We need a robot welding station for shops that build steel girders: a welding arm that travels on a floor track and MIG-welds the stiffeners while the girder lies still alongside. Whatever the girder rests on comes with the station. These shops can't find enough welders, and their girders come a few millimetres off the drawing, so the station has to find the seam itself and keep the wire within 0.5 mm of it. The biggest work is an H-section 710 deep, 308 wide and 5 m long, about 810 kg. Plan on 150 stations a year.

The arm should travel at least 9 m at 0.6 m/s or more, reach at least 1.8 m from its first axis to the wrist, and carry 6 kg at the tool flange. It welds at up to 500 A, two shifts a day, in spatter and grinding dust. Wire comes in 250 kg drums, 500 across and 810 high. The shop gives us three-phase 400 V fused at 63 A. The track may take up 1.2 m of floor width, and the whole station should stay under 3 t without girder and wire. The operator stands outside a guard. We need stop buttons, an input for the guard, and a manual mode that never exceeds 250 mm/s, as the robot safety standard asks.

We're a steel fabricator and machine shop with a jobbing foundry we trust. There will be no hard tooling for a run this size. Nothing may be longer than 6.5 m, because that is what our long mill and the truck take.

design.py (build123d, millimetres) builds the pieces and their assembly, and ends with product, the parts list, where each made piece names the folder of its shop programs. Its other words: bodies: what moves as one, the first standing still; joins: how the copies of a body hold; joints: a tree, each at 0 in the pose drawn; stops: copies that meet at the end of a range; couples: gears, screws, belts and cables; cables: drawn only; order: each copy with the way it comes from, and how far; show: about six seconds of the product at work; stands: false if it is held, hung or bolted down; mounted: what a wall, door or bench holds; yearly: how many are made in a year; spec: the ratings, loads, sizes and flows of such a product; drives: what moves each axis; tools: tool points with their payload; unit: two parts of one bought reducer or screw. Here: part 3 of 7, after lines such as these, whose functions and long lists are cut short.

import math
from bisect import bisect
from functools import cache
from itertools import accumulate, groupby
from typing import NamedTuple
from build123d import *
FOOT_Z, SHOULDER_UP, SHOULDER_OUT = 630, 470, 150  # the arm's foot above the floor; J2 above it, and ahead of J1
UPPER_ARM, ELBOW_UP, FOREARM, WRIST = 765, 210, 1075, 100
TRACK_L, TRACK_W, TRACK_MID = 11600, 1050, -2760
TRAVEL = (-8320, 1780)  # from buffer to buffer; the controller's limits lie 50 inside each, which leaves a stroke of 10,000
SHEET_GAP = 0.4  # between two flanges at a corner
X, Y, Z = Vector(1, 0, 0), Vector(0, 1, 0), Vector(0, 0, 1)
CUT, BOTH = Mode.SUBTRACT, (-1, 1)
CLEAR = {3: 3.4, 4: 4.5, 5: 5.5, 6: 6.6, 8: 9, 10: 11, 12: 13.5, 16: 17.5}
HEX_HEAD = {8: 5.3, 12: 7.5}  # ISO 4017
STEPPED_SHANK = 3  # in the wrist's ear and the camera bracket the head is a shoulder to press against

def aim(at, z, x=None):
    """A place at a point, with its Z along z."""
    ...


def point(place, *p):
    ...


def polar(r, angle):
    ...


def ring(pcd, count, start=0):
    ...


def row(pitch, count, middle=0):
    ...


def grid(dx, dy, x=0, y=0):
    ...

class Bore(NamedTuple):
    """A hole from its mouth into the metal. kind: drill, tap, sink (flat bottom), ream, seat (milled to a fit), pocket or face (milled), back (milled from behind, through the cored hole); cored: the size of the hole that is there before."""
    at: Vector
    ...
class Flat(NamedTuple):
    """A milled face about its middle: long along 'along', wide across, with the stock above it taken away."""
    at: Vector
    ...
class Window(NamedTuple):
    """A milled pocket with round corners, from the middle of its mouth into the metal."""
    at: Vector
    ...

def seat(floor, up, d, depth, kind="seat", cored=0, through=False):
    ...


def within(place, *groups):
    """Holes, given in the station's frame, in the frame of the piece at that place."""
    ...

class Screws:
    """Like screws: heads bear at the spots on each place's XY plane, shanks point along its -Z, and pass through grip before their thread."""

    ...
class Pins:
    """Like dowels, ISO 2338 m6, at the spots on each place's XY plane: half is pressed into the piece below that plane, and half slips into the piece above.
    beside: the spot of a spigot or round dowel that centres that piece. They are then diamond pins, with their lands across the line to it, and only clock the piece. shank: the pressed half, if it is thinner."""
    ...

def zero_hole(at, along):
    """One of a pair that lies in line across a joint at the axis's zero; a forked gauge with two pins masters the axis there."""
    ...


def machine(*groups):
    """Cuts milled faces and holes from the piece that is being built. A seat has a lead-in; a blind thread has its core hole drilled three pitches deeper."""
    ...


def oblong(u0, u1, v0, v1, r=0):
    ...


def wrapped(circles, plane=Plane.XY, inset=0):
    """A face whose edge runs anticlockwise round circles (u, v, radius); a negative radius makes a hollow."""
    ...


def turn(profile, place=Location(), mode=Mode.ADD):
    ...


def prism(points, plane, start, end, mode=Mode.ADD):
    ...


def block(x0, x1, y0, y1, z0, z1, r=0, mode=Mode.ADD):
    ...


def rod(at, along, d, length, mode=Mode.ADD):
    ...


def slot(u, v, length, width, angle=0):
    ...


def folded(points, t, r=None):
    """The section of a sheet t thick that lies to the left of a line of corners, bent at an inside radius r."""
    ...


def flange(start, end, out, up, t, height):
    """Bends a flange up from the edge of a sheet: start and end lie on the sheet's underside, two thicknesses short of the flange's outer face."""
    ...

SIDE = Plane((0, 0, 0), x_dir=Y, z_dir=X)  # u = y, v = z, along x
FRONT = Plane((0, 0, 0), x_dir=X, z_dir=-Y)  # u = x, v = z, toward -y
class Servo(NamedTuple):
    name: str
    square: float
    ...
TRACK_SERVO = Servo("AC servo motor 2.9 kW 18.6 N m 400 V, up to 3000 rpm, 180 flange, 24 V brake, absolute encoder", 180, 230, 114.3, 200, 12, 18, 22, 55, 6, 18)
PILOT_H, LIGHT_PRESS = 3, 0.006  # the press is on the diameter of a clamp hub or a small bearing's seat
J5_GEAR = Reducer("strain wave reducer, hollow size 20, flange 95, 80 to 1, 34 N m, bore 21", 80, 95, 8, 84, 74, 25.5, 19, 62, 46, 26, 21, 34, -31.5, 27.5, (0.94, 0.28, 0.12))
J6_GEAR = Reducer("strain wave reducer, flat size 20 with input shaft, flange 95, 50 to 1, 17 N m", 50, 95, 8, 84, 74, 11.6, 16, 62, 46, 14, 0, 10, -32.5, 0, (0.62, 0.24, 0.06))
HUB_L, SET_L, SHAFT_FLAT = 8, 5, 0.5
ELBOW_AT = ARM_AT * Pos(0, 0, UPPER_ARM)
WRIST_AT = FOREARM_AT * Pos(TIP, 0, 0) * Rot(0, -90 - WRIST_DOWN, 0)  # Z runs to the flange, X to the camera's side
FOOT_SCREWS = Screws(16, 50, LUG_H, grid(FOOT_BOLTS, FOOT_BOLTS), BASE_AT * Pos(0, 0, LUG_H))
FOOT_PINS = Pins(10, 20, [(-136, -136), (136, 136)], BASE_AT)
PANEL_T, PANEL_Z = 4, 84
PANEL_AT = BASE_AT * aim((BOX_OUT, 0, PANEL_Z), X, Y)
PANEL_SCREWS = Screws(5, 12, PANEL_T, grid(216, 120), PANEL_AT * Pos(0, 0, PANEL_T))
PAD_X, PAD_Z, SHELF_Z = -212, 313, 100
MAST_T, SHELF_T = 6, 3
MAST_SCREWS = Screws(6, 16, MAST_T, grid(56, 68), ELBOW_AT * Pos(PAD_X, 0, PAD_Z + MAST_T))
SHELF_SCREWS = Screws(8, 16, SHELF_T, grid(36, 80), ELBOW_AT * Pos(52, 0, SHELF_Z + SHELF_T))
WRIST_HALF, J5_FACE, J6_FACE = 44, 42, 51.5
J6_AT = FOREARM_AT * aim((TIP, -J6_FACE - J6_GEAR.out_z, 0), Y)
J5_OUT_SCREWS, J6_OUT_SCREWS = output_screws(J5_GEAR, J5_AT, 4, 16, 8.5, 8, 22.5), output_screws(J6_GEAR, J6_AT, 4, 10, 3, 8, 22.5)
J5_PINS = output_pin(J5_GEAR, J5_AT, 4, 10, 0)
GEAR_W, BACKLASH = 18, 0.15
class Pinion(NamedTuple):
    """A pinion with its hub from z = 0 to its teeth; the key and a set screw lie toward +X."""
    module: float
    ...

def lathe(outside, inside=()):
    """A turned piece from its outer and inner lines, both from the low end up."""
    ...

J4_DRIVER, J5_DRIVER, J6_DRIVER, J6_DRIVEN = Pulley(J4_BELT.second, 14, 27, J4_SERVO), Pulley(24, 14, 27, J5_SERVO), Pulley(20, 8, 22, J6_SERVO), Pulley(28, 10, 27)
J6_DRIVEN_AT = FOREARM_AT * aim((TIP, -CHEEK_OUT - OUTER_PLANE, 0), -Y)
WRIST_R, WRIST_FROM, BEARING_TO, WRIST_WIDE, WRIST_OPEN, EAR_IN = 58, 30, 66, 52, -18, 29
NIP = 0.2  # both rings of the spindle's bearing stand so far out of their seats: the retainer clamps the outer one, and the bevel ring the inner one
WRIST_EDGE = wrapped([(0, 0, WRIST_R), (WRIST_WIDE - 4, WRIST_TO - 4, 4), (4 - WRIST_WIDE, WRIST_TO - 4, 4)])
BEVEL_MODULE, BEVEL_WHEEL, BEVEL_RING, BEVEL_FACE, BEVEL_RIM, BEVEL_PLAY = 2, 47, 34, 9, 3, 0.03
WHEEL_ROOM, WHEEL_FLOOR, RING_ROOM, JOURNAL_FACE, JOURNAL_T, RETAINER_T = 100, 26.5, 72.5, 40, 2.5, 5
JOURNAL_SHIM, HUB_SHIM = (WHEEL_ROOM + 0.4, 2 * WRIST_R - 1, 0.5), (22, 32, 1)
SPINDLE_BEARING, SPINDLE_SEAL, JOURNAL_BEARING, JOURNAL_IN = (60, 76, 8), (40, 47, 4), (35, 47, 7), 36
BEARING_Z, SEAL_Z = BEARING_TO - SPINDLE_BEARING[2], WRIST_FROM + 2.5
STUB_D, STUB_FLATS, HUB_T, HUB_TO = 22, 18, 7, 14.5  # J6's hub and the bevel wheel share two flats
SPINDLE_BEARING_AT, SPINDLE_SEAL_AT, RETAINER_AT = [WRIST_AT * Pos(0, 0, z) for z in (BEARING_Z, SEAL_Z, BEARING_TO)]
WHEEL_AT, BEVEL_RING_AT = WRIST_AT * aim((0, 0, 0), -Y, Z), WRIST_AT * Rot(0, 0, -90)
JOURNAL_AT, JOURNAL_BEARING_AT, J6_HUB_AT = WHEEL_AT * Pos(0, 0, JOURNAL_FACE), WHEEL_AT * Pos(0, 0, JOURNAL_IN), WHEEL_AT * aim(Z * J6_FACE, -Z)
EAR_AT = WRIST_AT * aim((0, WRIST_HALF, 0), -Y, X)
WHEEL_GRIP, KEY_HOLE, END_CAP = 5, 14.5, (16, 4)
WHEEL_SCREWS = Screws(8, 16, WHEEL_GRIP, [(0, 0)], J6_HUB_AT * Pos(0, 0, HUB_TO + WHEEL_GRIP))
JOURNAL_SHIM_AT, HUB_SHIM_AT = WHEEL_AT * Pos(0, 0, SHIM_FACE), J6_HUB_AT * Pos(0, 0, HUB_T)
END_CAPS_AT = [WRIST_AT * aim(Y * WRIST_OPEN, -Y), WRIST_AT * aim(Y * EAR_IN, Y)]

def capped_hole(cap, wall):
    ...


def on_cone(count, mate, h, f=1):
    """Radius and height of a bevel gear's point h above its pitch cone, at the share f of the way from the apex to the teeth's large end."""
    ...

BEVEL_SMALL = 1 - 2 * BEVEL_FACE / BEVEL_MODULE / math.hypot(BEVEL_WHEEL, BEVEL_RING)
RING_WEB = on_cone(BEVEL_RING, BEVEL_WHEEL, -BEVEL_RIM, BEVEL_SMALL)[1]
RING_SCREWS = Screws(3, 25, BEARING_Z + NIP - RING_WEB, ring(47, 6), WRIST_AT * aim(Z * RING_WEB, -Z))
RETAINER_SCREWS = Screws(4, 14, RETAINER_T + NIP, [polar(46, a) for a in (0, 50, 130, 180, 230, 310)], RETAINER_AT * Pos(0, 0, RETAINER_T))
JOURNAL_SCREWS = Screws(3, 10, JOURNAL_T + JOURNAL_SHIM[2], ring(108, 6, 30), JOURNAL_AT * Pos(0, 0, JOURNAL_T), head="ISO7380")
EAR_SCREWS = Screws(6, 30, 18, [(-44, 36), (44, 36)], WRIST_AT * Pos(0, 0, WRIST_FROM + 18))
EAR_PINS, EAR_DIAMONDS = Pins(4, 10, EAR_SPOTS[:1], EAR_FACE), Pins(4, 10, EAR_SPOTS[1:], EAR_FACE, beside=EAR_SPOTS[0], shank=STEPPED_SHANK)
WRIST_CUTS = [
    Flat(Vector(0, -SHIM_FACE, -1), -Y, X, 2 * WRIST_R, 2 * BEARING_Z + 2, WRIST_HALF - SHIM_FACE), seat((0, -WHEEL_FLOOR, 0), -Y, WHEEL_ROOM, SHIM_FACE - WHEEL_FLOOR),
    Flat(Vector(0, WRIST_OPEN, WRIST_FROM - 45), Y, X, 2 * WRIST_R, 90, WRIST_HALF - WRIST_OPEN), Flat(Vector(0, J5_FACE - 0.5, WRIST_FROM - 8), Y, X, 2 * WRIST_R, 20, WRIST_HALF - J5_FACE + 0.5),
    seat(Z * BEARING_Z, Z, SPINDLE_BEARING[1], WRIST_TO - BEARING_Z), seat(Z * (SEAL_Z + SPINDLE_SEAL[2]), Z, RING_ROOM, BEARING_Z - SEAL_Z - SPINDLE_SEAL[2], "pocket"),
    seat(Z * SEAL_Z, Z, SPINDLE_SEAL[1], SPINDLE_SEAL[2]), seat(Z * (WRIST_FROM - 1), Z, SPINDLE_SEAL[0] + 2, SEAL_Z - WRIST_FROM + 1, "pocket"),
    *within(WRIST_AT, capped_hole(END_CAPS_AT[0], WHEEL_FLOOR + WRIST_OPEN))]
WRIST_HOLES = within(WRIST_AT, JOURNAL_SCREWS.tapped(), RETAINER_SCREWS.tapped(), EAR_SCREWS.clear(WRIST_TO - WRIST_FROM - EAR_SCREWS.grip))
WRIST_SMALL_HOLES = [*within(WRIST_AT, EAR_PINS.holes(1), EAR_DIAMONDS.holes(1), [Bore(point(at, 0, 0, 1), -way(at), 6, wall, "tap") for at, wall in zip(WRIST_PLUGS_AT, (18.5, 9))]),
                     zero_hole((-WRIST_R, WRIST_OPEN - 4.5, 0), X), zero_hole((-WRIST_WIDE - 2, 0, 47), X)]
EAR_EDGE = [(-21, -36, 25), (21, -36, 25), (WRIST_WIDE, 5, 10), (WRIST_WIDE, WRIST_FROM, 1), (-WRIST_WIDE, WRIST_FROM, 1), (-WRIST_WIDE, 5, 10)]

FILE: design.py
EAR_CUTS = [seat(Z * (WRIST_HALF - J5_FACE), -Z, J5_GEAR.out_d, WRIST_HALF - J5_FACE),
            *within(EAR_AT, J5_PINS.holes(1), J5_OUT_SCREWS.clear(J5_FACE - EAR_IN - J5_OUT_SCREWS.grip), capped_hole(END_CAPS_AT[1], J5_FACE - EAR_IN))]
EAR_HOLES = within(EAR_AT, EAR_SCREWS.tapped(), EAR_PINS.holes(-1), EAR_DIAMONDS.holes(-1))
JOURNAL_SEAT, JOURNAL_LOW = (JOURNAL_BEARING[1] - 3 * LIGHT_PRESS) / 2, JOURNAL_IN - JOURNAL_FACE
JOURNAL_LIP = JOURNAL_LOW + JOURNAL_BEARING[2]

JOURNAL_LINES = ([(27, JOURNAL_LOW), (27, -3), (WHEEL_ROOM / 2 - 0.3, -3), (WHEEL_ROOM / 2 - 0.015, -2.7), (WHEEL_ROOM / 2 - 0.015, 0), (WRIST_R - 0.5, 0), (WRIST_R - 0.5, JOURNAL_T), (28, JOURNAL_T), (26.5, JOURNAL_LIP + 1)],
                 [(JOURNAL_SEAT + 0.4, JOURNAL_LOW), (JOURNAL_SEAT, JOURNAL_LOW + 0.4), (JOURNAL_SEAT, JOURNAL_LIP), (21.8, JOURNAL_LIP), (21.8, JOURNAL_LIP + 1)])
JOURNAL_HOLES = within(JOURNAL_AT, JOURNAL_SCREWS.clear())
J6_HUB_LINES = ([(33.5, -2), (34, -1.5), (34, HUB_T), (STUB_D / 2 - 0.01, HUB_T), (STUB_D / 2 - 0.01, HUB_TO - 1), (STUB_D / 2 - 1, HUB_TO)],)
J6_HUB_CUTS = [seat((0, 0, 0), -Z, J6_GEAR.out_d, 2), seat(Z * 0.5, -Z, 16, 0.5, "pocket"), *within(J6_HUB_AT, J6_OUT_SCREWS.clear(HUB_T - J6_OUT_SCREWS.grip)),
               *[Flat(Vector(s * (STUB_FLATS / 2 + 5.99), 0, HUB_T + 1), Z, Y, 16, 12, HUB_TO - HUB_T - 1) for s in BOTH]]
J6_HUB_THREAD = within(J6_HUB_AT, WHEEL_SCREWS.tapped(HUB_TO - 0.5))
J6_INPUT_FLAT = Flat(point(J6_AT.inverse() * J6_DRIVEN_AT, J6_GEAR.in_d / 2 - SHAFT_FLAT, 0, J6_DRIVEN.screw_z), X, Y, 8, 6, 1)


def make_wrist_body():
    with BuildPart() as wrist:
        prism(WRIST_EDGE, FRONT, -WRIST_HALF, WRIST_HALF)
        machine(WRIST_CUTS, WRIST_HOLES, WRIST_SMALL_HOLES)
    return wrist.part


def make_wrist_ear():
    return plate(EAR_EDGE, WRIST_HALF - EAR_IN, EAR_CUTS, EAR_HOLES)


RETAINER_HOLES = within(RETAINER_AT, RETAINER_SCREWS.clear())


def make_retainer():
    edge = wrapped([(u, v, 6) for u, v in RETAINER_SCREWS.spots])
    return plate(edge, RETAINER_T, [Bore(Z * RETAINER_T, -Z, SPINDLE_BEARING[1] - 5, RETAINER_T)], RETAINER_HOLES)


def make_journal_shim():
    bore, outside, t = JOURNAL_SHIM
    with BuildPart() as shim:
        turn(oblong(bore / 2, outside / 2, 0, t))
        machine(within(JOURNAL_SHIM_AT, JOURNAL_SCREWS.clear()))
    return shim.part


def bevel_gear(count, mate, hub, phase):
    """A straight bevel gear with its apex at the origin; hub: its section, from the teeth's large end round to their small end. Its flanks are drawn in four flat strips"""
    m, on = BEVEL_MODULE, lambda h, f=1: on_cone(count, mate, h, f)
    pitch = m * count / 2 / math.cos(math.atan2(count, mate))
    roll = lambda r: math.tan(a := math.acos(pitch * math.cos(math.radians(20)) / r)) - a
    half = lambda h: on(h)[0] * pitch / on(0)[0] * ((math.pi * m + BEVEL_PLAY) / (4 * pitch) + roll(pitch + h) - roll(pitch))
    heights = [m * share for share in (-1.2, -0.5, 0, 0.5, 1.2)]
    section = lambda f: Wire.make_polygon([(on(h, f)[0], side * half(h) * f, on(h, f)[1]) for side in BOTH for h in heights[::side]])
    turn([on(-BEVEL_RIM, BEVEL_SMALL), on(m, BEVEL_SMALL), on(m), on(-BEVEL_RIM), *hub])
    gap = Solid.make_loft([section(BEVEL_SMALL - 0.01), section(1.01)], ruled=True)
    add([Rot(0, 0, 360 * (k + phase) / count) * gap for k in range(count)], mode=CUT)


def make_bevel_wheel():
    back, r, end = on_cone(BEVEL_WHEEL, BEVEL_RING, -BEVEL_RIM)[1], (JOURNAL_BEARING[0] + 2 * LIGHT_PRESS) / 2, J6_FACE - HUB_T - HUB_SHIM[2]
    with BuildPart() as wheel:
        bevel_gear(BEVEL_WHEEL, BEVEL_RING, [(32, back), (30, JOURNAL_IN - 1), (19, JOURNAL_IN - 1), (19, JOURNAL_IN), (r, JOURNAL_IN), (r, end - 0.5), (r - 0.5, end), (0, end), (0, WHEEL_FLOOR + 1), (30, WHEEL_FLOOR + 1)], 0)
        with BuildSketch(Plane.XY.offset(J6_FACE - HUB_TO - 0.5)):  # the socket is deeper than the hub's stub
            Circle(STUB_D / 2)
            Rectangle(STUB_FLATS, STUB_D, mode=Mode.INTERSECT)
        extrude(amount=end, mode=CUT)
        turn([(0, end - 1), (STUB_FLATS / 2 - 0.5, end - 1), (STUB_D / 2 + 0.5, end), (0, end)], mode=CUT)
        machine(within(WHEEL_AT, WHEEL_SCREWS.clear(WHEEL_GRIP)))
    return wheel.part


def make_bevel_ring():
    r, bore = on_cone(BEVEL_RING, BEVEL_WHEEL, -BEVEL_RIM)[0], SPINDLE_SEAL[0] / 2
    with BuildPart() as gear:
        bevel_gear(BEVEL_RING, BEVEL_WHEEL, [(r, BEARING_Z), (bore + 0.6, BEARING_Z), (bore, BEARING_Z - 0.6), (bore, RING_WEB)], 0.5)
        machine(within(BEVEL_RING_AT, RING_SCREWS.clear()))
    return gear.part


FLANGE_D, FLANGE_SPIGOT, FLANGE_RECESS, TOOL_PCD, SPINDLE_BORE = 72, 55, 45, 63, 35
TAIL_R, SPINDLE_R = SPINDLE_SEAL[0] / 2 - 0.01, (SPINDLE_BEARING[0] + 2 * LIGHT_PRESS) / 2
FLANGE_LINES = ([(TAIL_R - 0.6, WRIST_FROM), (TAIL_R, WRIST_FROM + 1.5), (TAIL_R, BEARING_Z + NIP), (SPINDLE_R - 0.5, BEARING_Z + NIP), (SPINDLE_R, BEARING_Z + NIP + 0.5), (SPINDLE_R, BEARING_TO), (32.5, BEARING_TO), (32.5, WRIST - 16),
                 (FLANGE_D / 2, WRIST - 16), (FLANGE_D / 2, WRIST), (FLANGE_SPIGOT / 2 - 0.015, WRIST), (FLANGE_SPIGOT / 2 - 0.015, WRIST + 2.5), (FLANGE_SPIGOT / 2 - 0.5, WRIST + 3)],
                [(SPINDLE_BORE / 2 + 1, WRIST_FROM), (SPINDLE_BORE / 2, WRIST_FROM + 3), (SPINDLE_BORE / 2, 70), (FLANGE_RECESS / 2, 78), (FLANGE_RECESS / 2, WRIST + 3)])
ADAPTER_R, ADAPTER_TO, ADAPTER_FLAT, SENSOR_SPIGOT = 38, 158, 33, 44
ADAPTER_SCREWS = Screws(4, 25, 17, ring(TOOL_PCD, 6, 30), WRIST_AT * Pos(0, 0, WRIST + 17))
FLANGE_PINS, SENSOR_PINS = [Pins(4, 10, [polar(TOOL_PCD / 2, 120)], WRIST_AT * Pos(0, 0, z), beside=(0, 0)) for z in (WRIST, ADAPTER_TO)]
FLANGE_HOLES = [*within(WRIST_AT, RING_SCREWS.tapped(), ADAPTER_SCREWS.tapped(), FLANGE_PINS.holes(-1)), zero_hole((-FLANGE_D / 2, 0, WRIST - 6), X)]

# ---------------------------------------------------------------- torch and seam camera, in the wrist's frame
SENSOR_TO, GRIP_TO, NUT_TO, NECK_BEND, NECK_ANGLE, NECK_END, NOZZLE_L, NECK_D = 248, 315, 345, 665, 45, 66, 75, 20
SENSOR_SCREWS = Screws(4, 30, 22, ring(TOOL_PCD, 3, 60), WRIST_AT * Pos(0, 0, ADAPTER_TO + 22))
BRACKET_T, BRACKET_W, CAMERA_TILT = 6, 56, 14  # the camera looks past the neck's bend, at the seam ahead of the wire
BRACKET_SCREWS = Screws(5, 14, BRACKET_T, [(0, 0), (28, 0)], WRIST_AT * aim((ADAPTER_FLAT + BRACKET_T, 0, 111), X, Z))
ADAPTER_LINES = ([(ADAPTER_R - 0.5, WRIST), (ADAPTER_R, WRIST + 0.5), (ADAPTER_R, ADAPTER_TO - 0.5), (ADAPTER_R - 0.5, ADAPTER_TO)],
                 [(FLANGE_SPIGOT / 2 + 0.4, WRIST), (FLANGE_SPIGOT / 2, WRIST + 0.4), (FLANGE_SPIGOT / 2, WRIST + 4), (18, WRIST + 4), (18, ADAPTER_TO - 4), (SENSOR_SPIGOT / 2, ADAPTER_TO - 4), (SENSOR_SPIGOT / 2, ADAPTER_TO - 0.4), (SENSOR_SPIGOT / 2 + 0.4, ADAPTER_TO)])
ADAPTER_CUTS = [Flat(Vector(ADAPTER_FLAT, 0, (WRIST + ADAPTER_TO) / 2), X, Y, 44, ADAPTER_TO - WRIST + 2, 5.5)]
BRACKET_KNEE = (201, 123)
CAMERA_AT = WRIST_AT * Pos(BRACKET_KNEE[1], 0, BRACKET_KNEE[0]) * Rot(0, -CAMERA_TILT, 0)
CAMERA_SCREWS = Screws(5, 14, BRACKET_T, [(0, 0), (40, 0)], CAMERA_AT * aim((0, 0, 56), -X, Z))
# A round dowel and a diamond pin locate the bracket on the adapter, and another such pair the camera on the bracket
BRACKET_FACES = WRIST_AT * aim((ADAPTER_FLAT, 0, 111), -X, Z), CAMERA_AT * aim((BRACKET_T, 0, 62), X, Z)
BRACKET_PINS = Pins(4, 10, [(9, 7)], *BRACKET_FACES)
BRACKET_DIAMONDS = Pins(4, 10, [(19, -7)], *BRACKET_FACES, beside=BRACKET_PINS.spots[0], shank=STEPPED_SHANK)
ADAPTER_HOLES = within(WRIST_AT, ADAPTER_SCREWS.clear(ADAPTER_TO - WRIST - 17), SENSOR_SCREWS.tapped(), BRACKET_SCREWS.tapped(), FLANGE_PINS.holes(1), SENSOR_PINS.holes(-1), BRACKET_PINS.holes(1)[:1], BRACKET_DIAMONDS.holes(1)[:1])
BRACKET_HOLES = within(WRIST_AT, BRACKET_SCREWS.clear(), CAMERA_SCREWS.clear(), BRACKET_PINS.holes(-1, BRACKET_T), BRACKET_DIAMONDS.holes(-1, BRACKET_T))
NOZZLE_AT = WRIST_AT * Pos(0, 0, NECK_BEND) * Rot(0, -NECK_ANGLE, 0) * Pos(0, 0, NECK_END)
ALONG_TOOL = Plane((0, 0, 0), x_dir=Z, z_dir=Y)  # u = z, v = x


def make_camera_bracket():
    reach = polar(108, -CAMERA_TILT)
    with BuildPart() as bracket:
        prism(folded([(104, ADAPTER_FLAT), (153, ADAPTER_FLAT), BRACKET_KNEE, (BRACKET_KNEE[0] + reach[0], BRACKET_KNEE[1] + reach[1])], BRACKET_T, 9), ALONG_TOOL, -BRACKET_W / 2, BRACKET_W / 2)
        machine(BRACKET_HOLES)
    return bracket.part


CAMERA_THREADS = within(CAMERA_AT, CAMERA_SCREWS.tapped())


def make_camera():
    with BuildPart() as camera:
        prism([(40, BRACKET_T), (150, BRACKET_T), (150, 35, 3), (136, 53, 3), (40, 53, 3)], ALONG_TOOL, -45, 45)
        block(12, 30, -32, 32, 148, 150, r=3, mode=CUT)  # spatter window
        rod((30, 0, 40), -Z, 26, 12)
        machine(CAMERA_THREADS, within(CAMERA_AT, BRACKET_PINS.holes(1)[1:], BRACKET_DIAMONDS.holes(1)[1:]))
    return camera.part


def make_collision_sensor():
    with BuildPart() as sensor:
        spigot = [(SENSOR_SPIGOT / 2 - 0.5, ADAPTER_TO - 3), (SENSOR_SPIGOT / 2 - 0.015, ADAPTER_TO - 2.5), (SENSOR_SPIGOT / 2 - 0.015, ADAPTER_TO)]
        lathe([*spigot, (37, ADAPTER_TO), (37, 196), (35, 197), (35, 200), (37, 201), (37, 226, 4), (30, SENSOR_TO)], [(12, ADAPTER_TO - 3), (12, SENSOR_TO)])
        for a in range(0, 360, 120):  # recesses between the screws
            prism(slot(0, 218, 28, 12, 90), Plane((0, 0, 0), x_dir=Vector(*polar(1, a + 90)), z_dir=Vector(*polar(1, a))), 30, 40, CUT)
        machine(within(WRIST_AT, SENSOR_SCREWS.clear(SENSOR_TO - ADAPTER_TO - 22), SENSOR_PINS.holes(1)))
    return sensor.part


TORCH_BODY = ([(26, SENSOR_TO), (26, 290, 10), (23, GRIP_TO)], [(12, SENSOR_TO), (12, 280), (3, 280), (3, GRIP_TO)])
TORCH_NUT = ([(25, GRIP_TO), (26, GRIP_TO + 2), (26, NUT_TO - 8, 4), (18, NUT_TO)], [(3, GRIP_TO), (3, NUT_TO)])
NOZZLE = ([(11.5, 0), (11.5, 50, 30), (9, NOZZLE_L)], [(3, 0), (3, 8), (9.5, 8), (9.5, 50), (7.5, NOZZLE_L)])
CONTACT_TIP = ([(5, 8), (5, 40), (4, 42), (4, NOZZLE_L - 5), (2.5, NOZZLE_L - 1)], [(0.7, 8), (0.7, NOZZLE_L - 1)])


def make_torch_neck():
    with BuildPart() as neck:
        with BuildLine() as path:
            FilletPolyline((0, 0, NUT_TO), (0, 0, NECK_BEND), point(WRIST_AT.inverse() * NOZZLE_AT, 0, 0, 0), radius=60)
        with BuildSketch(Plane.XY.offset(NUT_TO)):
            Circle(NECK_D / 2)
            Circle(3, mode=CUT)
        sweep(path=path.wire())
    return neck.part


# ---------------------------------------------------------------- hose bar and feeder shelf, on the elbow
MAST_AT, MAST, BAR_Z, BAR_T, BAR_X, BAR_W = ELBOW_AT * Pos(PAD_X, 0, PAD_Z), 30, 68, 10, (-516, 54), 56
MAST_TUBE = (MAST, MAST, 2, BAR_Z - MAST_T)
CLAMP_X, CLAMP_UP = (-486, 24), 40
BAR_AT = MAST_AT * Pos(0, 0, BAR_Z)
CLAMPS_AT = [BAR_AT * Pos(x, 0, BAR_T) for x in CLAMP_X]
CLAMP_SCREWS = Screws(6, 25, BAR_T, [(14, 18), (14, -18)], *[at * aim((0, 0, -BAR_T), -Z) for at in CLAMPS_AT])
BAR_HOLES = within(BAR_AT, CLAMP_SCREWS.clear())
CLAMP_THREADS = within(CLAMPS_AT[0], CLAMP_SCREWS.tapped(sets=1))
SHELF_X, SHELF_HALF, SHELF_LIP = (15, 290), 78, 26
FEEDER_AT, FEEDER_FEET = ELBOW_AT * Pos(144, 0, SHELF_Z + SHELF_T), 32
FEEDER_SCREWS = Screws(6, 16, SHELF_T, grid(110, 100, 26), FEEDER_AT * aim((0, 0, -SHELF_T), -Z))
FEEDER_THREADS = within(FEEDER_AT, FEEDER_SCREWS.tapped())
WIRE_Z = ELBOW_UP - SHELF_Z - SHELF_T


def plate(edge, t, *holes):
    """A flat piece on z = 0."""
    with BuildPart() as part:
        prism(edge, Plane.XY, 0, t)
        machine(*holes)
    return part.part


def box_tube(w, h, wall, z0, z1):
    prism(oblong(-w / 2, w / 2, -h / 2, h / 2, 2 * wall), Plane.XY, z0, z1)
    prism(oblong(wall - w / 2, w / 2 - wall, wall - h / 2, h / 2 - wall, wall), Plane.XY, z0, z1, CUT)


def make_tube(w, h, wall, length, *holes):
    with BuildPart() as tube:
        box_tube(w, h, wall, 0, length)
        machine(*holes)
    return tube.part


def make_mast_foot():
    return plate(oblong(-40, 40, -42, 42, 6), MAST_T, within(MAST_AT, MAST_SCREWS.clear()), [Bore(Z * MAST_T, -Z, 8, MAST_T)])


def make_hose_bar():
    half = [(BAR_X[0], BAR_W / 2, 8), (-458, BAR_W / 2, 8), (-440, 12, 20), (-40, 22, 20), (-20, BAR_W / 2, 20), (BAR_X[1], BAR_W / 2, 8)]
    return plate([(x, -y, r) for x, y, r in half] + half[::-1], BAR_T, BAR_HOLES)


def make_hose_clamp():
    with BuildPart() as clamp:
        prism([(-30, 0), (30, 0), (48, 24, 20), (48, 62, 30), (22, 86, 20), (-22, 86, 20), (-48, 62, 30), (-48, 24, 20)], SIDE, -24, 24)
        turn([(0, -32), (24, -32), (32, -24), (32, 24), (24, 32), (0, 32)], aim(Z * CLAMP_UP, X))  # the ball
        rod((-40, 0, CLAMP_UP), X, 27, 80, CUT)
        machine(CLAMP_THREADS)
    return clamp.part


def make_feeder_shelf():
    top = SHELF_Z + SHELF_T
    with BuildPart() as shelf:
        prism(folded([(SHELF_HALF, top - SHELF_LIP), (SHELF_HALF, top), (-SHELF_HALF, top), (-SHELF_HALF, top - SHELF_LIP)], SHELF_T), SIDE, *SHELF_X)
        machine(within(ELBOW_AT, SHELF_SCREWS.clear(), FEEDER_SCREWS.clear()), [Bore(Vector(x, -SHELF_HALF, top - 17), Y, 10, 2 * SHELF_HALF) for x in row(36, 7, sum(SHELF_X) / 2)])
    return shelf.part


def make_feeder():
    with BuildPart() as feeder:
        prism(oblong(-75, 24, FEEDER_FEET, 200, 10), SIDE, -102, 102)
        for x, y in FEEDER_SCREWS.spots:  # insulating feet
            rod((x, y, 0), Z, 24, FEEDER_FEET - 6)
        block(-50, 100, -66, 66, FEEDER_FEET - 6, FEEDER_FEET)
        add([Pos(x, -75, z) * Solid.make_box(62, 3, 7) for x in (-84, -4) for z in row(17, 4, 112)], mode=CUT)  # louvres
        rod((102, -46, 170), X, 36, 10)
        turn([(0, 102), (44, 102), (40, 120), (14, 122), (12, 160), (0, 160)], aim(Z * WIRE_Z, X) * Pos(0, 0, 0))  # wire inlet
        rod((-102, 0, WIRE_Z), -X, 34, 14)  # torch socket
        rod((0, -20, 200), Z, 12, 8)
        block(70, 92, -6, 18, 200, 206, 3)  # the lid's latch
        for x, z in grid(176, 104, 0, 116):  # the side's screw heads
            rod((x, -75, z), -Y, 8, 2)
        machine(FEEDER_THREADS)
    return feeder.part


def make_feeder_motor():
    with BuildPart() as cover:
        prism([(24, FEEDER_FEET), (108, FEEDER_FEET), (108, 200, 18), (24, 200)], SIDE, -102, 102)
    return cover.part


# ---------------------------------------------------------------- connector panel on the base
SOCKET_U, BATTERY_U = row(50, 3, -28), 72  # power for J1 to J3, power for J4 to J6, encoders
SOCKETS_AT = [PANEL_AT * Pos(u, 0, PANEL_T) for u in SOCKET_U]
SOCKET_SCREWS = Screws(4, 10, 5, [(0, -46), (0, 46)], *[at * Pos(0, 0, 5) for at in SOCKETS_AT])
BATTERY_AT = PANEL_AT * aim((BATTERY_U, 0, 0), -Z)
BATTERY_SCREWS = Screws(4, 12, PANEL_T, [(BATTERY_U, -28), (BATTERY_U, 28)], PANEL_AT * Pos(0, 0, PANEL_T))
BATTERY_THREADS = within(BATTERY_AT, BATTERY_SCREWS.tapped())
GREASE_OUTLET_AT, GREASE_OUTLET = PANEL_AT * Pos(BATTERY_U, -52, PANEL_T), ([(4, -20), (4, -8), (5, -8), (5, 0), (8, 0), (8, 14, 2), (0, 14)], [(3, -20), (3, 10), (0, 10)])
PANEL_THREADS = within(PANEL_AT, SOCKET_SCREWS.tapped(through=PANEL_T), [Bore(GREASE_OUTLET_AT.position, -X, 10, PANEL_T, "tap")])


def make_connector_panel():
    with BuildPart() as panel:
        prism(oblong(-118, 118, -70, 70, 8), Plane.XY, 0, PANEL_T)
        for u in SOCKET_U:
            block(u - 17, u + 17, -36, 36, 0, PANEL_T, 3, CUT)
        machine(within(PANEL_AT, PANEL_SCREWS.clear(), BATTERY_SCREWS.clear()), PANEL_THREADS)
    return panel.part


def make_loom_socket():
    with BuildPart() as socket:
        block(-22, 22, -52, 52, 0, 5, 4)
        block(-21, 21, -40, 40, 5, 28, 4)
        block(-16, 16, -35, 35, -14, 0, 3)
        machine(within(SOCKETS_AT[0], SOCKET_SCREWS.clear(sets=1)))
    return socket.part


def make_loom_plug():
    with BuildPart() as plug:
        block(-21, 21, -40, 40, 28, 74, 6)
        rod((0, 0, 74), Z, 32, 18)
    return plug.part


def make_battery_box():
    with BuildPart() as box:
        block(-24, 24, -38, 38, 0, 24, 3)
        machine(BATTERY_THREADS)
    return box.part


@cache
def make_eye_bolt(d, collar=0):
    """DIN 580; the collar bears on z = 0."""
    outer, hole = {10: (45, 25), 16: (58, 32)}[d]
    with BuildPart() as eye:
        turn([(0, -1.5 * d), (d / 2, -1.5 * d), (d / 2, 0), (hole / 2, 0), (hole / 2, collar + 4), (hole / 4, collar + 9), (0, collar + 9)])
        with Locations(Pos(0, 0, collar + outer / 2 + 1) * Rot(90, 0, 0)):
            Torus((outer + hole) / 4, (outer - hole) / 4)
    return eye.part


# ================================================================ the track
TRACK_ENDS = (TRACK_MID - TRACK_L / 2, TRACK_MID + TRACK_L / 2)
FOOT_X = row(1060, 11, TRACK_MID)
SLEEPER_Z, SLEEPER_T, SLEEPER_W, SLEEPER_HALF, LEVEL_Y = 20, 12, 230, 518, 462
BED_Z = SLEEPER_Z + SLEEPER_T
BEAM_W, BEAM_H, BEAM_WALL, BEAM_OUT, END_T = 150, 200, 5, 405, 20
BEAM_L, BEAM_TOP = TRACK_L / 2 - 2 * END_T, BED_Z + BEAM_H
BEAM_TUBE = (BEAM_W, BEAM_H, BEAM_WALL, BEAM_L)
SECTION_X = row(TRACK_L / 2, 2, TRACK_MID)
RACK_PITCH, RACK_L, RACK_COUNT, RACK_SIZE, RACK_TIP, RACK_HOLE = 10, 960, 11, 30, 223, 242  # stock racks of circular pitch 10
RACK_MODULE = RACK_PITCH / math.pi
STRIP_W, STRIP_T, STRIP_RIB, STRIP_Y, STRIP_L = 100, 15, 3, 282, 2 * RACK_L
RAIL_Z, RAIL_Y, RAIL_L, RAIL_PITCH = BEAM_TOP + STRIP_T, 305, 2 * STRIP_L, 80  # size 35 profile rail; the middle rails and the middle rack bridge the bed's splice
RAIL_W, RAIL_H, RAIL_WAIST, BLOCK_H = 34, 29, 25, 48
COVER_T, COVER_Z, COVER_IN, COVER_L = 2, (74, 308), 370, TRACK_L / 4 - 2  # the flange stays 13 from the risers, which takes up the beam's bow
COVER_SLOT = 7.5  # the middle screw places a cover; the others lie in slots along the track, which their heads hide

SLEEPERS_AT = [Pos(x, 0, SLEEPER_Z) for x in FOOT_X]
LEVELS_AT = [Pos(x, s * LEVEL_Y, 0) for x in FOOT_X for s in BOTH]
LEVEL_NUTS_AT = [at * Pos(0, 0, BED_Z) for at in LEVELS_AT]
HOUSINGS_AT = [Pos(x, s * TRACK_W / 2, 0) * Rot(0, 0, 90 + 90 * s) for x in FOOT_X for s in BOTH]
BEAMS_AT = [Pos(x, s * (BEAM_OUT - BEAM_W / 2), BED_Z + BEAM_H / 2) * Rot(0, 0, 90 + 90 * s) * aim(X * -BEAM_L / 2, X) for x in SECTION_X for s in BOTH]
STRIPS_AT = {s: [Pos(x, s * STRIP_Y, BEAM_TOP) for x in row(STRIP_L, 6, TRACK_MID)] for s in BOTH}
RAILS_AT = [Pos(x, s * RAIL_Y, RAIL_Z) for s in BOTH for x in row(RAIL_L, 3, TRACK_MID)]
RACKS_AT = [Pos(x, RACK_TIP + RACK_MODULE, RAIL_Z) for x in row(RACK_L, RACK_COUNT, TRACK_MID)]
COVERS_AT = [Pos(x, s * BEAM_OUT, 0) * Rot(0, 0, 90 + 90 * s) for middle in SECTION_X for s in BOTH for x in row(TRACK_L / 4, 2, middle)]
END_PLATES_AT = [aim((x, 0, 0), X * s, Y * s) for x, s in zip(TRACK_ENDS, (1, -1))]
SPLICE_PLATES_AT = [aim((TRACK_MID, 0, 0), X * s, Y * s) for s in BOTH]
HOUSING_T, HOUSING_DEEP, HOUSING_H, HOUSING_KNEE = 2, 117, 175, (50, 129)
HOUSING_SCREWS = Screws(5, 12, HOUSING_T, [(0, 0)], *[at * aim((-SLEEPER_W / 2 - HOUSING_T, 36, SLEEPER_Z + SLEEPER_T / 2), -X) for at in HOUSINGS_AT], head="ISO7380")
RAIL_SCREWS = Screws(8, 30, 17, [(x, 0) for x in row(RAIL_PITCH, int(RAIL_L // RAIL_PITCH))], *[at * Pos(0, 0, 17) for at in RAILS_AT])
RACK_SCREWS = Screws(8, 35, 21, [(x, RACK_HOLE - RACK_TIP - RACK_MODULE) for x in row(RACK_L / 4, 4)], *[at * Pos(0, 0, 21) for at in RACKS_AT])
RACK_PINS = Pins(8, 24, [(x, RACK_HOLE - RACK_TIP - RACK_MODULE) for x in row(RACK_L / 2, 2)], *RACKS_AT)
COVER_SCREWS = Screws(5, 8, COVER_T, [(x, 0) for x in row(590, 5)], *[at * aim((0, -COVER_T, 186), -Y, X) for at in COVERS_AT], head="ISO7380")
SPLICE_SCREWS = Screws(12, 55, 2 * END_T, [(s * 226, z) for s in BOTH for z in (72, 132, 192)], SPLICE_PLATES_AT[1] * Pos(0, 0, END_T))
SPLICE_NUTS_AT = [at * aim((0, 0, -2 * END_T), -Z) for at in SPLICE_SCREWS.places]
SPLICE_PINS = Pins(12, 2 * END_T, [(s * 226, 162) for s in BOTH], SPLICE_PLATES_AT[1])  # reamed through both halves while their seats lie in line
# Each pair of buffers stops the carriage from full speed, with the drive still pushing, in 36; the blocks then have rail left
BUFFER_Y, BUFFER_Z, BUFFER_D, BUFFER_L, BUFFER_STUD = 140, 165, 100, 80, 16
BUFFERS_AT = [at * Pos(s * BUFFER_Y, BUFFER_Z, END_T) for at in END_PLATES_AT for s in BOTH]

SLEEPER_THREADS = within(SLEEPERS_AT[0], HOUSING_SCREWS.tapped(sets=2)) + [Bore(Vector(0, s * LEVEL_Y, SLEEPER_T), -Z, 16, SLEEPER_T, "tap") for s in BOTH]
BEAM_THREADS = within(BEAMS_AT[0], COVER_SCREWS.tapped(through=BEAM_WALL, sets=2))
BEAM_VENTS = [Bore(Vector(BEAM_W / 2, 0, z), -X, 10, BEAM_WALL) for z in (100, BEAM_L - 100)]
# Each half of the bed is stress relieved, and its seats are milled after welding. A rib is the datum for the rack and the far rail; the near rail is set by the carriage
STRIP_SEATS = {-1: [(-STRIP_W / 2, STRIP_Y - RAIL_Y + RAIL_W / 2 + 5)], 1: [(-STRIP_W / 2, RACK_TIP + RACK_SIZE - STRIP_Y), (RAIL_Y - RAIL_W / 2 - STRIP_Y, STRIP_W / 2)]}
STRIP_CUTS = {s: [Flat(Vector(0, (y0 + y1) / 2, STRIP_T), Z, X, STRIP_L, y1 - y0, STRIP_RIB) for y0, y1 in seats] for s, seats in STRIP_SEATS.items()}
STRIP_HOLES = {s: [h for h in within(STRIPS_AT[s][1], RAIL_SCREWS.tapped(STRIP_T), RACK_SCREWS.tapped(STRIP_T), RACK_PINS.holes(-1, STRIP_T)) if abs(h.at.X) < STRIP_L / 2 and abs(h.at.Y) < STRIP_W / 2] for s in BOTH}
RACK_HOLES = within(RACKS_AT[0], RACK_SCREWS.clear(RACK_SIZE - RACK_SCREWS.grip, sets=1), RACK_PINS.holes(1, RACK_SIZE, 1))
SPLICE_HOLES = within(SPLICE_PLATES_AT[1], SPLICE_PINS.holes(1, END_T)) + [Bore(Vector(u, v, END_T), -Z, CLEAR[12], END_T) for u, v in SPLICE_SCREWS.spots]
END_THREADS = [Bore(Vector(s * BUFFER_Y, BUFFER_Z, END_T), -Z, BUFFER_STUD, END_T, "tap") for s in BOTH]


def make_sleeper():
    anchors = [Bore(Vector(x, y, SLEEPER_T), -Z, 18, SLEEPER_T) for x, y in grid(130, 2 * LEVEL_Y)]  # for M16 floor anchors
    return plate(oblong(-SLEEPER_W / 2, SLEEPER_W / 2, -SLEEPER_HALF, SLEEPER_HALF, 3), SLEEPER_T, anchors, SLEEPER_THREADS)


LEVELLING_FOOT = ([(40, 0), (40, 6), (14, 12), (8, 12), (8, 80)],)


def make_foot_housing():
    half, t, (back, knee) = SLEEPER_W / 2 + HOUSING_T, HOUSING_T, HOUSING_KNEE
    slope, low = (HOUSING_H - knee) / back, knee - 6
    with BuildPart() as housing:
        prism(folded([(HOUSING_DEEP, HOUSING_H), (back, HOUSING_H), (0, knee), (0, 2)], t), SIDE, -half, half)
        for s in BOTH:
            prism([(-5, 0), (14, 0), (6 + 5 * slope, knee + 6 * slope - 5), (6 - 5 * slope, knee + 6 * slope + 5), (-5, knee)], SIDE, *sorted((s * (half - 2 * t - 1), s * half)), CUT)
            flange((s * (half - 2 * t), 0, 2), (s * (half - 2 * t), 0, low), X * s, Y, t, 3 * t)
            side = [(2 * t, 2), (HOUSING_DEEP, 2), (HOUSING_DEEP, HOUSING_H - t - SHEET_GAP), (back + 2, HOUSING_H - t - SHEET_GAP), (14, knee + 14 * slope - 4), (14, low), (2 * t, low)]
            prism(side, SIDE, *sorted((s * half, s * (half - t))))
        machine(within(HOUSINGS_AT[0], HOUSING_SCREWS.clear(sets=1)))
    return housing.part


def make_rail_strip(side):
    return plate(oblong(-STRIP_L / 2, STRIP_L / 2, -STRIP_W / 2, STRIP_W / 2), STRIP_T + STRIP_RIB, STRIP_CUTS[side], STRIP_HOLES[side])


def rail_section(play=0):
    w, n, h = RAIL_W / 2 + play, RAIL_WAIST / 2 + play, RAIL_H
    half = [(w, -play), (w, 0.45 * h), (n, 0.58 * h), (n, 0.68 * h), (w, 0.8 * h), (w, 0.95 * h + play), (w - 0.05 * h, h + play)]
    return half + [(-u, v) for u, v in half[::-1]]

def make_rail():
    with BuildPart() as rail:
        prism(rail_section(), SIDE, -RAIL_L / 2, RAIL_L / 2)
        machine([h._replace(d=14) if h.kind == "sink" else h for h in within(RAILS_AT[0], RAIL_SCREWS.clear(12, sets=1))])
    return rail.part


def make_rack():
    """Its pitch line lies on X, its teeth point to -Y; each end is ground to the middle of a gap."""
    m, flank, end = RACK_MODULE, math.tan(math.radians(20)), RACK_L / 2
    half = lambda depth: RACK_PITCH / 4 - BACKLASH / 4 + depth * flank
    crests = [p for x in row(RACK_PITCH, RACK_L // RACK_PITCH) for p in ((x - half(1.25 * m), 1.25 * m), (x - half(-m), -m), (x + half(-m), -m), (x + half(1.25 * m), 1.25 * m))]
    return plate([(-end, 1.25 * m), *crests, (end, 1.25 * m), (end, RACK_SIZE - m), (-end, RACK_SIZE - m)], RACK_SIZE, RACK_HOLES)


def make_end_plate():
    return plate(oblong(-BEAM_OUT, BEAM_OUT, BED_Z, BEAM_TOP, 3), END_T, END_THREADS)


def make_splice_plate():
    edge = [(-BEAM_OUT, BED_Z, 3), (BEAM_OUT, BED_Z, 3), (BEAM_OUT, BEAM_TOP, 3), (196, BEAM_TOP, 30), (196, BED_Z + 18, 30), (-196, BED_Z + 18, 30), (-196, BEAM_TOP, 30), (-BEAM_OUT, BEAM_TOP, 3)]
    return plate(edge, END_T, SPLICE_HOLES)


BUFFER = ([(BUFFER_STUD / 2, -END_T), (BUFFER_STUD / 2, 0), (BUFFER_D / 2, 0), (BUFFER_D / 2, BUFFER_L - 10, 6), (BUFFER_D / 2 - 10, BUFFER_L)],)


def make_track_cover():
    with BuildPart() as cover:
        prism(folded([(0, COVER_Z[0]), (0, COVER_Z[1] - COVER_T), (BEAM_OUT - COVER_IN, COVER_Z[1] - COVER_T)], COVER_T), SIDE, -COVER_L / 2, COVER_L / 2)
        holes = within(COVERS_AT[0], COVER_SCREWS.clear(sets=1))
        machine([holes.pop(len(holes) // 2)])
        for h in holes:
            prism(slot(h.at.X, h.at.Z, COVER_SLOT, h.d), FRONT, 0, COVER_T, CUT)
    return cover.part


# ---------------------------------------------------------------- drag chain, 32 x 140 inside, fixed near the track's middle
# The trough's walls stand higher than both runs together, and flare out to gather the upper one
TROUGH_L, TROUGH_W, TROUGH_H, TROUGH_T, TROUGH_LIP, TROUGH_FLARE, TROUGH_STEP = 1850, 165, 112, 2, 12, 45, TRACK_MID + 60
TROUGHS_AT = [Pos(TROUGH_STEP + (k + 0.5) * TROUGH_L, 0, BED_Z) for k in range(3)]
CHAIN_FIXED, CHAIN_FOOT, CHAIN_MOVING, CHAIN_LOOP, CHAIN_R, CHAIN_H, CHAIN_W, CHAIN_LINK = TROUGH_STEP + 2, 100, 300, 1650, 100, 50, 156, 56
CHAIN_Z = BED_Z + TROUGH_T
# From the fixed end on, the upper run glides in troughs that stand a chain's height up; the supply lines pass through their stools
STOOL_TUBE = (150, CHAIN_H, 3, 50)
STOOLS_AT = [aim((x - STOOL_TUBE[3] / 2, 0, BED_Z + CHAIN_H / 2), X) for x in (*FOOT_X[:5], TRACK_MID - 88)]
GLIDES_AT = [Pos(TROUGH_STEP - (k + 0.5) * TROUGH_L, 0, BED_Z + CHAIN_H) for k in (2, 1, 0)]
CHAIN_TOP = CHAIN_Z + 2 * CHAIN_R + CHAIN_H
CHAIN_FOOT_SCREWS = Screws(5, 16, 6 + TROUGH_T, [(0, -25), (0, 25)], Pos(CHAIN_FIXED + CHAIN_FOOT - 20, 0, CHAIN_Z + 6))
TROUGH_HOLES = [h._replace(d=6) for h in within(TROUGHS_AT[0], CHAIN_FOOT_SCREWS.clear())]  # oversize, to line the chain up
CHAIN_NUTS_AT = [at * aim((0, 0, -CHAIN_FOOT_SCREWS.grip), -Z) for at in CHAIN_FOOT_SCREWS.places]


def make_trough():
    out, up = polar(TROUGH_LIP, 90 - TROUGH_FLARE)
    wall = [(TROUGH_W / 2, 0), (TROUGH_W / 2, TROUGH_H), (TROUGH_W / 2 + out, TROUGH_H + up)]
    with BuildPart() as trough:
        prism(folded([(-u, v) for u, v in wall[::-1]] + wall, TROUGH_T), SIDE, 1 - TROUGH_L / 2, TROUGH_L / 2 - 1)
        machine(TROUGH_HOLES)
    return trough.part


# ================================================================ the carriage
# Two pairs of blocks stand under the pedestal, and the third under the cabinet's far end
BLOCK_X, RISER_T, CARRIAGE_T, CARRIAGE_X, CARRIAGE_HALF = (-100, 200, 1120), 25, 20, (-330, 1816), 420
RISER_Z = RAIL_Z + BLOCK_H
CARRIAGE_Z = RISER_Z + RISER_T
DECK_Z, DECK_SHEET, DECK_X, DECK_HALF, SKIRT_Z, SKIRT_LIP = CARRIAGE_Z + CARRIAGE_T, 3, (-350, 1836), 455, (263, 386), 20
FLOOR_Z = DECK_Z + DECK_SHEET
CARRIAGE_AT, DECK_AT = Pos(0, 0, CARRIAGE_Z), Pos(0, 0, DECK_Z)
BLOCKS_AT = [Pos(x, s * RAIL_Y, RAIL_Z) for s in BOTH for x in BLOCK_X]
BLOCK_SCREWS = Screws(10, 50, RISER_T + 9, grid(62, 82), *[at * Pos(0, 0, BLOCK_H + RISER_T + 9) for at in BLOCKS_AT])
BLOCK_THREADS = within(BLOCKS_AT[0], BLOCK_SCREWS.tapped(through=18, sets=1))
RISERS_AT = [at * Pos(0, 0, BLOCK_H) * Rot(0, 0, 180 * (at.position.Y < 0)) for at in BLOCKS_AT]
# Two ribs hang between the beams, in line with the buffers, and a striker is welded on each of their ends. Their tails pass over the end plates and carry the drum;
# a bar takes their load to the last pair of blocks
STRIKER_W, STRIKER_H, STRIKER_T = 80, 90, 20
STRIKER_X = [end - sense * (END_T + BUFFER_L) - travel for end, travel, sense in zip(TRACK_ENDS, TRAVEL, BOTH)]
STRIKERS_AT = [aim((x, s * BUFFER_Y, BUFFER_Z), X * -sense, Y * -sense) for x, sense in zip(STRIKER_X, BOTH) for s in BOTH]
RIB_T, RIB_H, RIB_X, RIB_TAIL, RIB_TIP, RIB_NOTCH = 12, 200, (-200, 1790), 80, 24, (308, 40)
RIBS_AT = [aim((0, s * BUFFER_Y + RIB_T / 2, CARRIAGE_Z), -Y, X) for s in BOTH]
CROSS_BAR_AT = Pos(BLOCK_X[2], 0, RISER_Z)
OIL_Z, OIL_SIDES, OIL_GATE = 294, (1, 1, -1), 100  # each block's oil line crosses the rib so far to that side of it
CHAIN_BLOCK_AT = Pos(CHAIN_MOVING + 20, 0, CHAIN_TOP)
CHAIN_HEAD_SCREWS = Screws(6, 65, FLOOR_Z - CHAIN_TOP, [(0, -25), (0, 25)], Pos(CHAIN_MOVING + 20, 0, FLOOR_Z))
CHAIN_THREADS = CHAIN_HEAD_SCREWS.tapped(through=7)

# The track's drive
GEARBOX = Servo("planetary gearbox 115, 10 to 1, 230 N m, for a 180 flange", 120, 150, 110, 130, 8, 14, 32, 71, 10, 9)
TRACK_SPUR = Pinion(RACK_MODULE, 20, 52, 20, RACK_SIZE, GEARBOX, 8)  # the ground pinion that is sold with the racks
DRIVE = Vector(430, RACK_TIP + RACK_MODULE - RACK_MODULE * TRACK_SPUR.teeth / 2, CARRIAGE_Z)
DRIVE_T, DRIVE_WINDOW = 16, 192
GEARBOX_AT = aim(DRIVE, -Z)
TRACK_MOTOR_AT = GEARBOX_AT * Pos(0, 0, -GEARBOX.length) * Rot(0, 0, 90)
RACK_PHASE = (DRIVE.X - TRACK_MID + RACK_PITCH / 2) % RACK_PITCH / (RACK_MODULE * TRACK_SPUR.teeth / 2)
PINION_TURN = Rot(0, 0, -90 - math.degrees(RACK_PHASE))
PINION_SEAT = CARRIAGE_Z - RAIL_Z - TRACK_SPUR.hub_l - TRACK_SPUR.wide
TRACK_PINION_AT = GEARBOX_AT * PINION_TURN * Pos(0, 0, PINION_SEAT)
# An end screw and its washer clamp the pinion against the shaft's shoulder; the shaft ends 2 short of the pinion's face
SHOULDER_D, PINION_WASHER = 45, (13.5, 44, 4)
PINION_WASHER_AT = TRACK_PINION_AT * Pos(0, 0, TRACK_SPUR.hub_l + TRACK_SPUR.wide)
PINION_SCREW_AT = PINION_WASHER_AT * Pos(0, 0, PINION_WASHER[2])
SHAFT_THREAD = [Bore(Z * GEARBOX.reach, -Z, 12, 28, "tap", False)]
DRIVE_PLATE_AT = Pos(DRIVE - Z * DRIVE_T)
GEARBOX_SCREWS = GEARBOX.screws(GEARBOX_AT, 30)
# The mesh is set from above, with the carriage on its rails: two jack screws push the drive plate toward the rack and take the teeth's thrust, and four screws in slots clamp it
DRIVE_WASHER, DRIVE_SLOT, JACK_BLOCK = (13, 24, 2.5), (19, 13), (20, 18, 16)
DRIVE_SCREWS = Screws(12, 40, CARRIAGE_T + DRIVE_WASHER[2], grid(244, 90), Pos(DRIVE + Z * (CARRIAGE_T + DRIVE_WASHER[2])))
DRIVE_WASHERS_AT = [at * Pos(0, 0, -DRIVE_WASHER[2]) for at in DRIVE_SCREWS.places]
JACKS_AT = [aim(DRIVE + Vector(s * 76, HEX_HEAD[8] - DRIVE_WINDOW / 2, JACK_BLOCK[1] / 2), -Y) for s in BOTH]
JACK_BLOCKS_AT = [at * Pos(0, 0, -36) for at in JACKS_AT]
JACK_NUTS_AT = [at * Pos(0, 0, JACK_BLOCK[2]) for at in JACK_BLOCKS_AT]
JACK_THREAD = [Bore(Z * JACK_BLOCK[2], -Z, 8, JACK_BLOCK[2], "tap")]
TRACK_MOTOR_SCREWS = TRACK_SERVO.screws(TRACK_MOTOR_AT, 35)
GEARBOX_THREADS = within(GEARBOX_AT, TRACK_MOTOR_SCREWS.tapped(through=20))

PEDESTAL, PAD, PAD_T, PAD_STOCK = 400, 470, 18, 2  # the pad is faced after welding
PAD_AT, PEDESTAL_TUBE = Pos(0, 0, FOOT_Z - PAD_T), (PEDESTAL, PEDESTAL, 8, FOOT_Z - PAD_T - DECK_Z)
PAD_HOLES = within(PAD_AT, FOOT_SCREWS.tapped(through=PAD_T), FOOT_PINS.holes(-1, PAD_T))
PAD_DRAINS = [Bore(Vector(x, y, PAD_T), -Z, 6.6, PAD_T) for x, y in grid(260, 140)]  # they also hold it on the mill
POST, POST_AT, POST_FOOT_T, POST_TOP = 50, Pos(1400, 310, FLOOR_Z), 10, 2090
POST_SCREWS = Screws(10, 30, POST_FOOT_T + DECK_SHEET, grid(100, 100), POST_AT * Pos(0, 0, POST_FOOT_T))
DECK_SCREWS = Screws(8, 16, DECK_SHEET, [(x, s * 385) for x in (-312, 500, 1780) for s in BOTH], Pos(0, 0, FLOOR_Z), head="ISO7380")
CABINET_AT, CABINET_W, CABINET_D, CABINET_H, CASE_T = Pos(866, -378, FLOOR_Z), 618, 468, 950, 2
CABINET_SCREWS = Screws(8, 20, CASE_T + DECK_SHEET, grid(492, 210, 0, 253), CABINET_AT * Pos(0, 0, CASE_T))
WELDER_AT, WELDER_L, WELDER_W, COOLER_H, WELDER_H = Pos(990, 262, FLOOR_Z), 540, 300, 290, 470
COOLER_SCREWS = Screws(8, 20, 3 + DECK_SHEET, grid(WELDER_L + 30, 270), WELDER_AT * Pos(0, 0, 3))
WELDER_SCREWS = Screws(8, 16, 3, grid(WELDER_L - 30, 270), WELDER_AT * Pos(0, 0, COOLER_H + 3))
PUMP_AT = Pos(110, 345, FLOOR_Z)
PUMP_SCREWS = Screws(6, 20, 3 + DECK_SHEET, [(-85, 0), (85, 0)], PUMP_AT * Pos(0, 0, 3))
# The earth wires of the deck and the carriage are screwed to spots that are masked against the paint; the carriage's lies in a hole of the deck
DECK_LUG_AT, CARRIAGE_LUG_AT, LUG_HOLE = Pos(420, -165, FLOOR_Z + 1), Pos(330, -140, DECK_Z + 1), 60
DECK_EARTH_SCREWS, EARTH_SCREWS = Screws(6, 16, 1 + DECK_SHEET, [(0, 0)], DECK_LUG_AT), Screws(6, 12, 1, [(0, 0)], CARRIAGE_LUG_AT)
THROUGH_DECK = (POST_SCREWS, DECK_SCREWS, CABINET_SCREWS, COOLER_SCREWS, PUMP_SCREWS, DECK_EARTH_SCREWS)
CABLE_HATCH = oblong(236, 292, -90, 80, 14)
CARRIAGE_WINDOWS = [  # between the ribs and outside them
    CABLE_HATCH, oblong(DRIVE.X - DRIVE_WINDOW / 2, DRIVE.X + DRIVE_WINDOW / 2, DRIVE.Y - DRIVE_WINDOW / 2, DRIVE.Y + DRIVE_WINDOW / 2, 12), oblong(370, 580, -95, 50, 30),
    *[oblong(*span, -95, 95, 30) for span in ((-90, 150), (660, 1000), (1240, 1480), (1540, 1750))],
    *[oblong(*span, -340, -190, 30) for span in ((320, 560), (680, 1000), (1260, 1480), (1540, 1750))], *[oblong(*span, 190, 340, 30) for span in ((760, 1000), (1540, 1750))]]
CARRIAGE_HOLES = within(CARRIAGE_AT, BLOCK_SCREWS.clear(depth=9), [h._replace(at=h.at - Z * DECK_SHEET) for h in CHAIN_HEAD_SCREWS.clear(depth=CARRIAGE_T)])
CARRIAGE_SINKS = [h for h in within(CARRIAGE_AT, BLOCK_SCREWS.clear(CARRIAGE_T - 9)) if h.kind == "sink"]
CARRIAGE_SLOTS = [Window(point(CARRIAGE_AT.inverse() * at, 0, 0, 0), -Z, Y, *DRIVE_SLOT, CARRIAGE_T, DRIVE_SLOT[1] / 2 - 0.5) for at in DRIVE_WASHERS_AT]
CARRIAGE_THREADS = within(CARRIAGE_AT, *[s.tapped(through=CARRIAGE_T) for s in THROUGH_DECK], EARTH_SCREWS.tapped())


def make_guide_block():
    with BuildPart() as guide:
        block(-40, 40, -34, 34, 7.5, BLOCK_H)
        block(-40, 40, -50, 50, BLOCK_H - 18, BLOCK_H)
        block(-56, 56, -33, 33, 7.5, BLOCK_H - 2)  # end caps with wipers
        prism(rail_section(0.15), SIDE, -60, 60, CUT)
        machine(BLOCK_THREADS)
    return guide.part


# The six risers are welded under the carriage, and then milled in one plane; a lip is the datum for each block's side
RISER_L, RISER_Y, RISER_LIP, BLOCK_SIDE = 90, (-58, 52), 5, -50
RISER_CUTS = [Flat(Y * (BLOCK_SIDE + RISER_Y[1]) / 2, -Z, X, RISER_L, RISER_Y[1] - BLOCK_SIDE, RISER_LIP)]
RISER_HOLES = [Bore(Vector(x, y, 0), Z, CLEAR[10], RISER_T) for x, y in BLOCK_SCREWS.spots]


def make_riser():
    with BuildPart() as riser:
        block(-RISER_L / 2, RISER_L / 2, *RISER_Y, -RISER_LIP, RISER_T)
        machine(RISER_CUTS, RISER_HOLES)
    return riser.part


def make_carriage_plate():
    with BuildPart() as carriage:
        prism(oblong(*CARRIAGE_X, -CARRIAGE_HALF, CARRIAGE_HALF, 20), Plane.XY, 0, CARRIAGE_T)
        for window in CARRIAGE_WINDOWS:
            prism(window, Plane.XY, 0, CARRIAGE_T, CUT)
        machine(CARRIAGE_SINKS, CARRIAGE_SLOTS, CARRIAGE_HOLES, CARRIAGE_THREADS)
    return carriage.part


def make_striker():
    return plate(oblong(-STRIKER_W / 2, STRIKER_W / 2, -STRIKER_H / 2, STRIKER_H / 2, 5), STRIKER_T)


def make_carriage_rib():
    """Its top edge lies on X. It is notched for the drive plate and the cross bar."""
    near, far = STRIKER_X[0] + STRIKER_T, STRIKER_X[1] - STRIKER_T
    notch = lambda x, wide, deep, r: [(x + wide / 2, 0), (x + wide / 2, -deep, r), (x - wide / 2, -deep, r), (x - wide / 2, 0)]
    edge = [(RIB_X[0], 0), (RIB_X[0], -RIB_TAIL, 20), (near, -RIB_TAIL, 20), (near, -RIB_H), (far, -RIB_H), (far, -RIB_TAIL, 20), (RIB_X[1], -RIB_TIP, 10), (RIB_X[1], 0),
            *notch(BLOCK_X[2], RISER_L + 2, RISER_T, 1), *notch(DRIVE.X, *RIB_NOTCH, 10)]
    return plate(edge, RIB_T, [Bore(Vector(x + side * OIL_GATE, OIL_Z - CARRIAGE_Z, RIB_T), -Z, 20, RIB_T) for x, side in zip(BLOCK_X[::2], OIL_SIDES[::2])])


CROSS_BAR_L = 2 * (RAIL_Y + RISER_Y[0])


def make_cross_bar():
    return plate(oblong(-RISER_L / 2, RISER_L / 2, -CROSS_BAR_L / 2, CROSS_BAR_L / 2), RISER_T)


CHAIN_BLOCK = (40, 90)
CHAIN_BLOCK_HOLES = [Bore(Vector(x, y, CARRIAGE_Z - CHAIN_TOP), -Z, CLEAR[6], CARRIAGE_Z - CHAIN_TOP) for x, y in CHAIN_HEAD_SCREWS.spots]


def make_chain_block():
    return plate(oblong(-CHAIN_BLOCK[0] / 2, CHAIN_BLOCK[0] / 2, -CHAIN_BLOCK[1] / 2, CHAIN_BLOCK[1] / 2), CARRIAGE_Z - CHAIN_TOP, CHAIN_BLOCK_HOLES)


def make_drag_chain():
    middle, out = CHAIN_Z + CHAIN_H / 2 + CHAIN_R, CHAIN_R + CHAIN_H / 2
    band = [(CHAIN_FIXED, CHAIN_Z), (CHAIN_LOOP + out, CHAIN_Z, out), (CHAIN_LOOP + out, CHAIN_TOP, out), (CHAIN_MOVING, CHAIN_TOP), (CHAIN_MOVING, CHAIN_TOP - CHAIN_H),
            (CHAIN_LOOP + out - CHAIN_H, CHAIN_TOP - CHAIN_H, out - CHAIN_H), (CHAIN_LOOP + out - CHAIN_H, CHAIN_Z + CHAIN_H, out - CHAIN_H), (CHAIN_FIXED, CHAIN_Z + CHAIN_H)]
    links = [Pos(x, 0, middle) * Rot(0, a, 0) for start, a in ((CHAIN_FIXED, 180), (CHAIN_MOVING, 0)) for x in range(CHAIN_LOOP, start + CHAIN_FOOT + 20, -CHAIN_LINK)] + [Pos(CHAIN_LOOP, 0, middle) * Rot(0, a, 0) for a in row(30, 5, 90)]
    with BuildPart() as chain:  # the links' side plates are drawn as two bands
        for s in BOTH:
            prism(band, FRONT, *sorted((s * CHAIN_W / 2, s * (CHAIN_W / 2 - 8))))
        add([link * Solid.make_box(26, CHAIN_W - 12, 5, Plane((-13, 6 - CHAIN_W / 2, r))) for link in links for r in (out - 12, out - CHAIN_H + 1)])
        block(CHAIN_FIXED, CHAIN_FIXED + CHAIN_FOOT, 4 - CHAIN_W / 2, CHAIN_W / 2 - 4, CHAIN_Z, CHAIN_Z + 6)
        machine(CHAIN_FOOT_SCREWS.clear())
    return chain.part
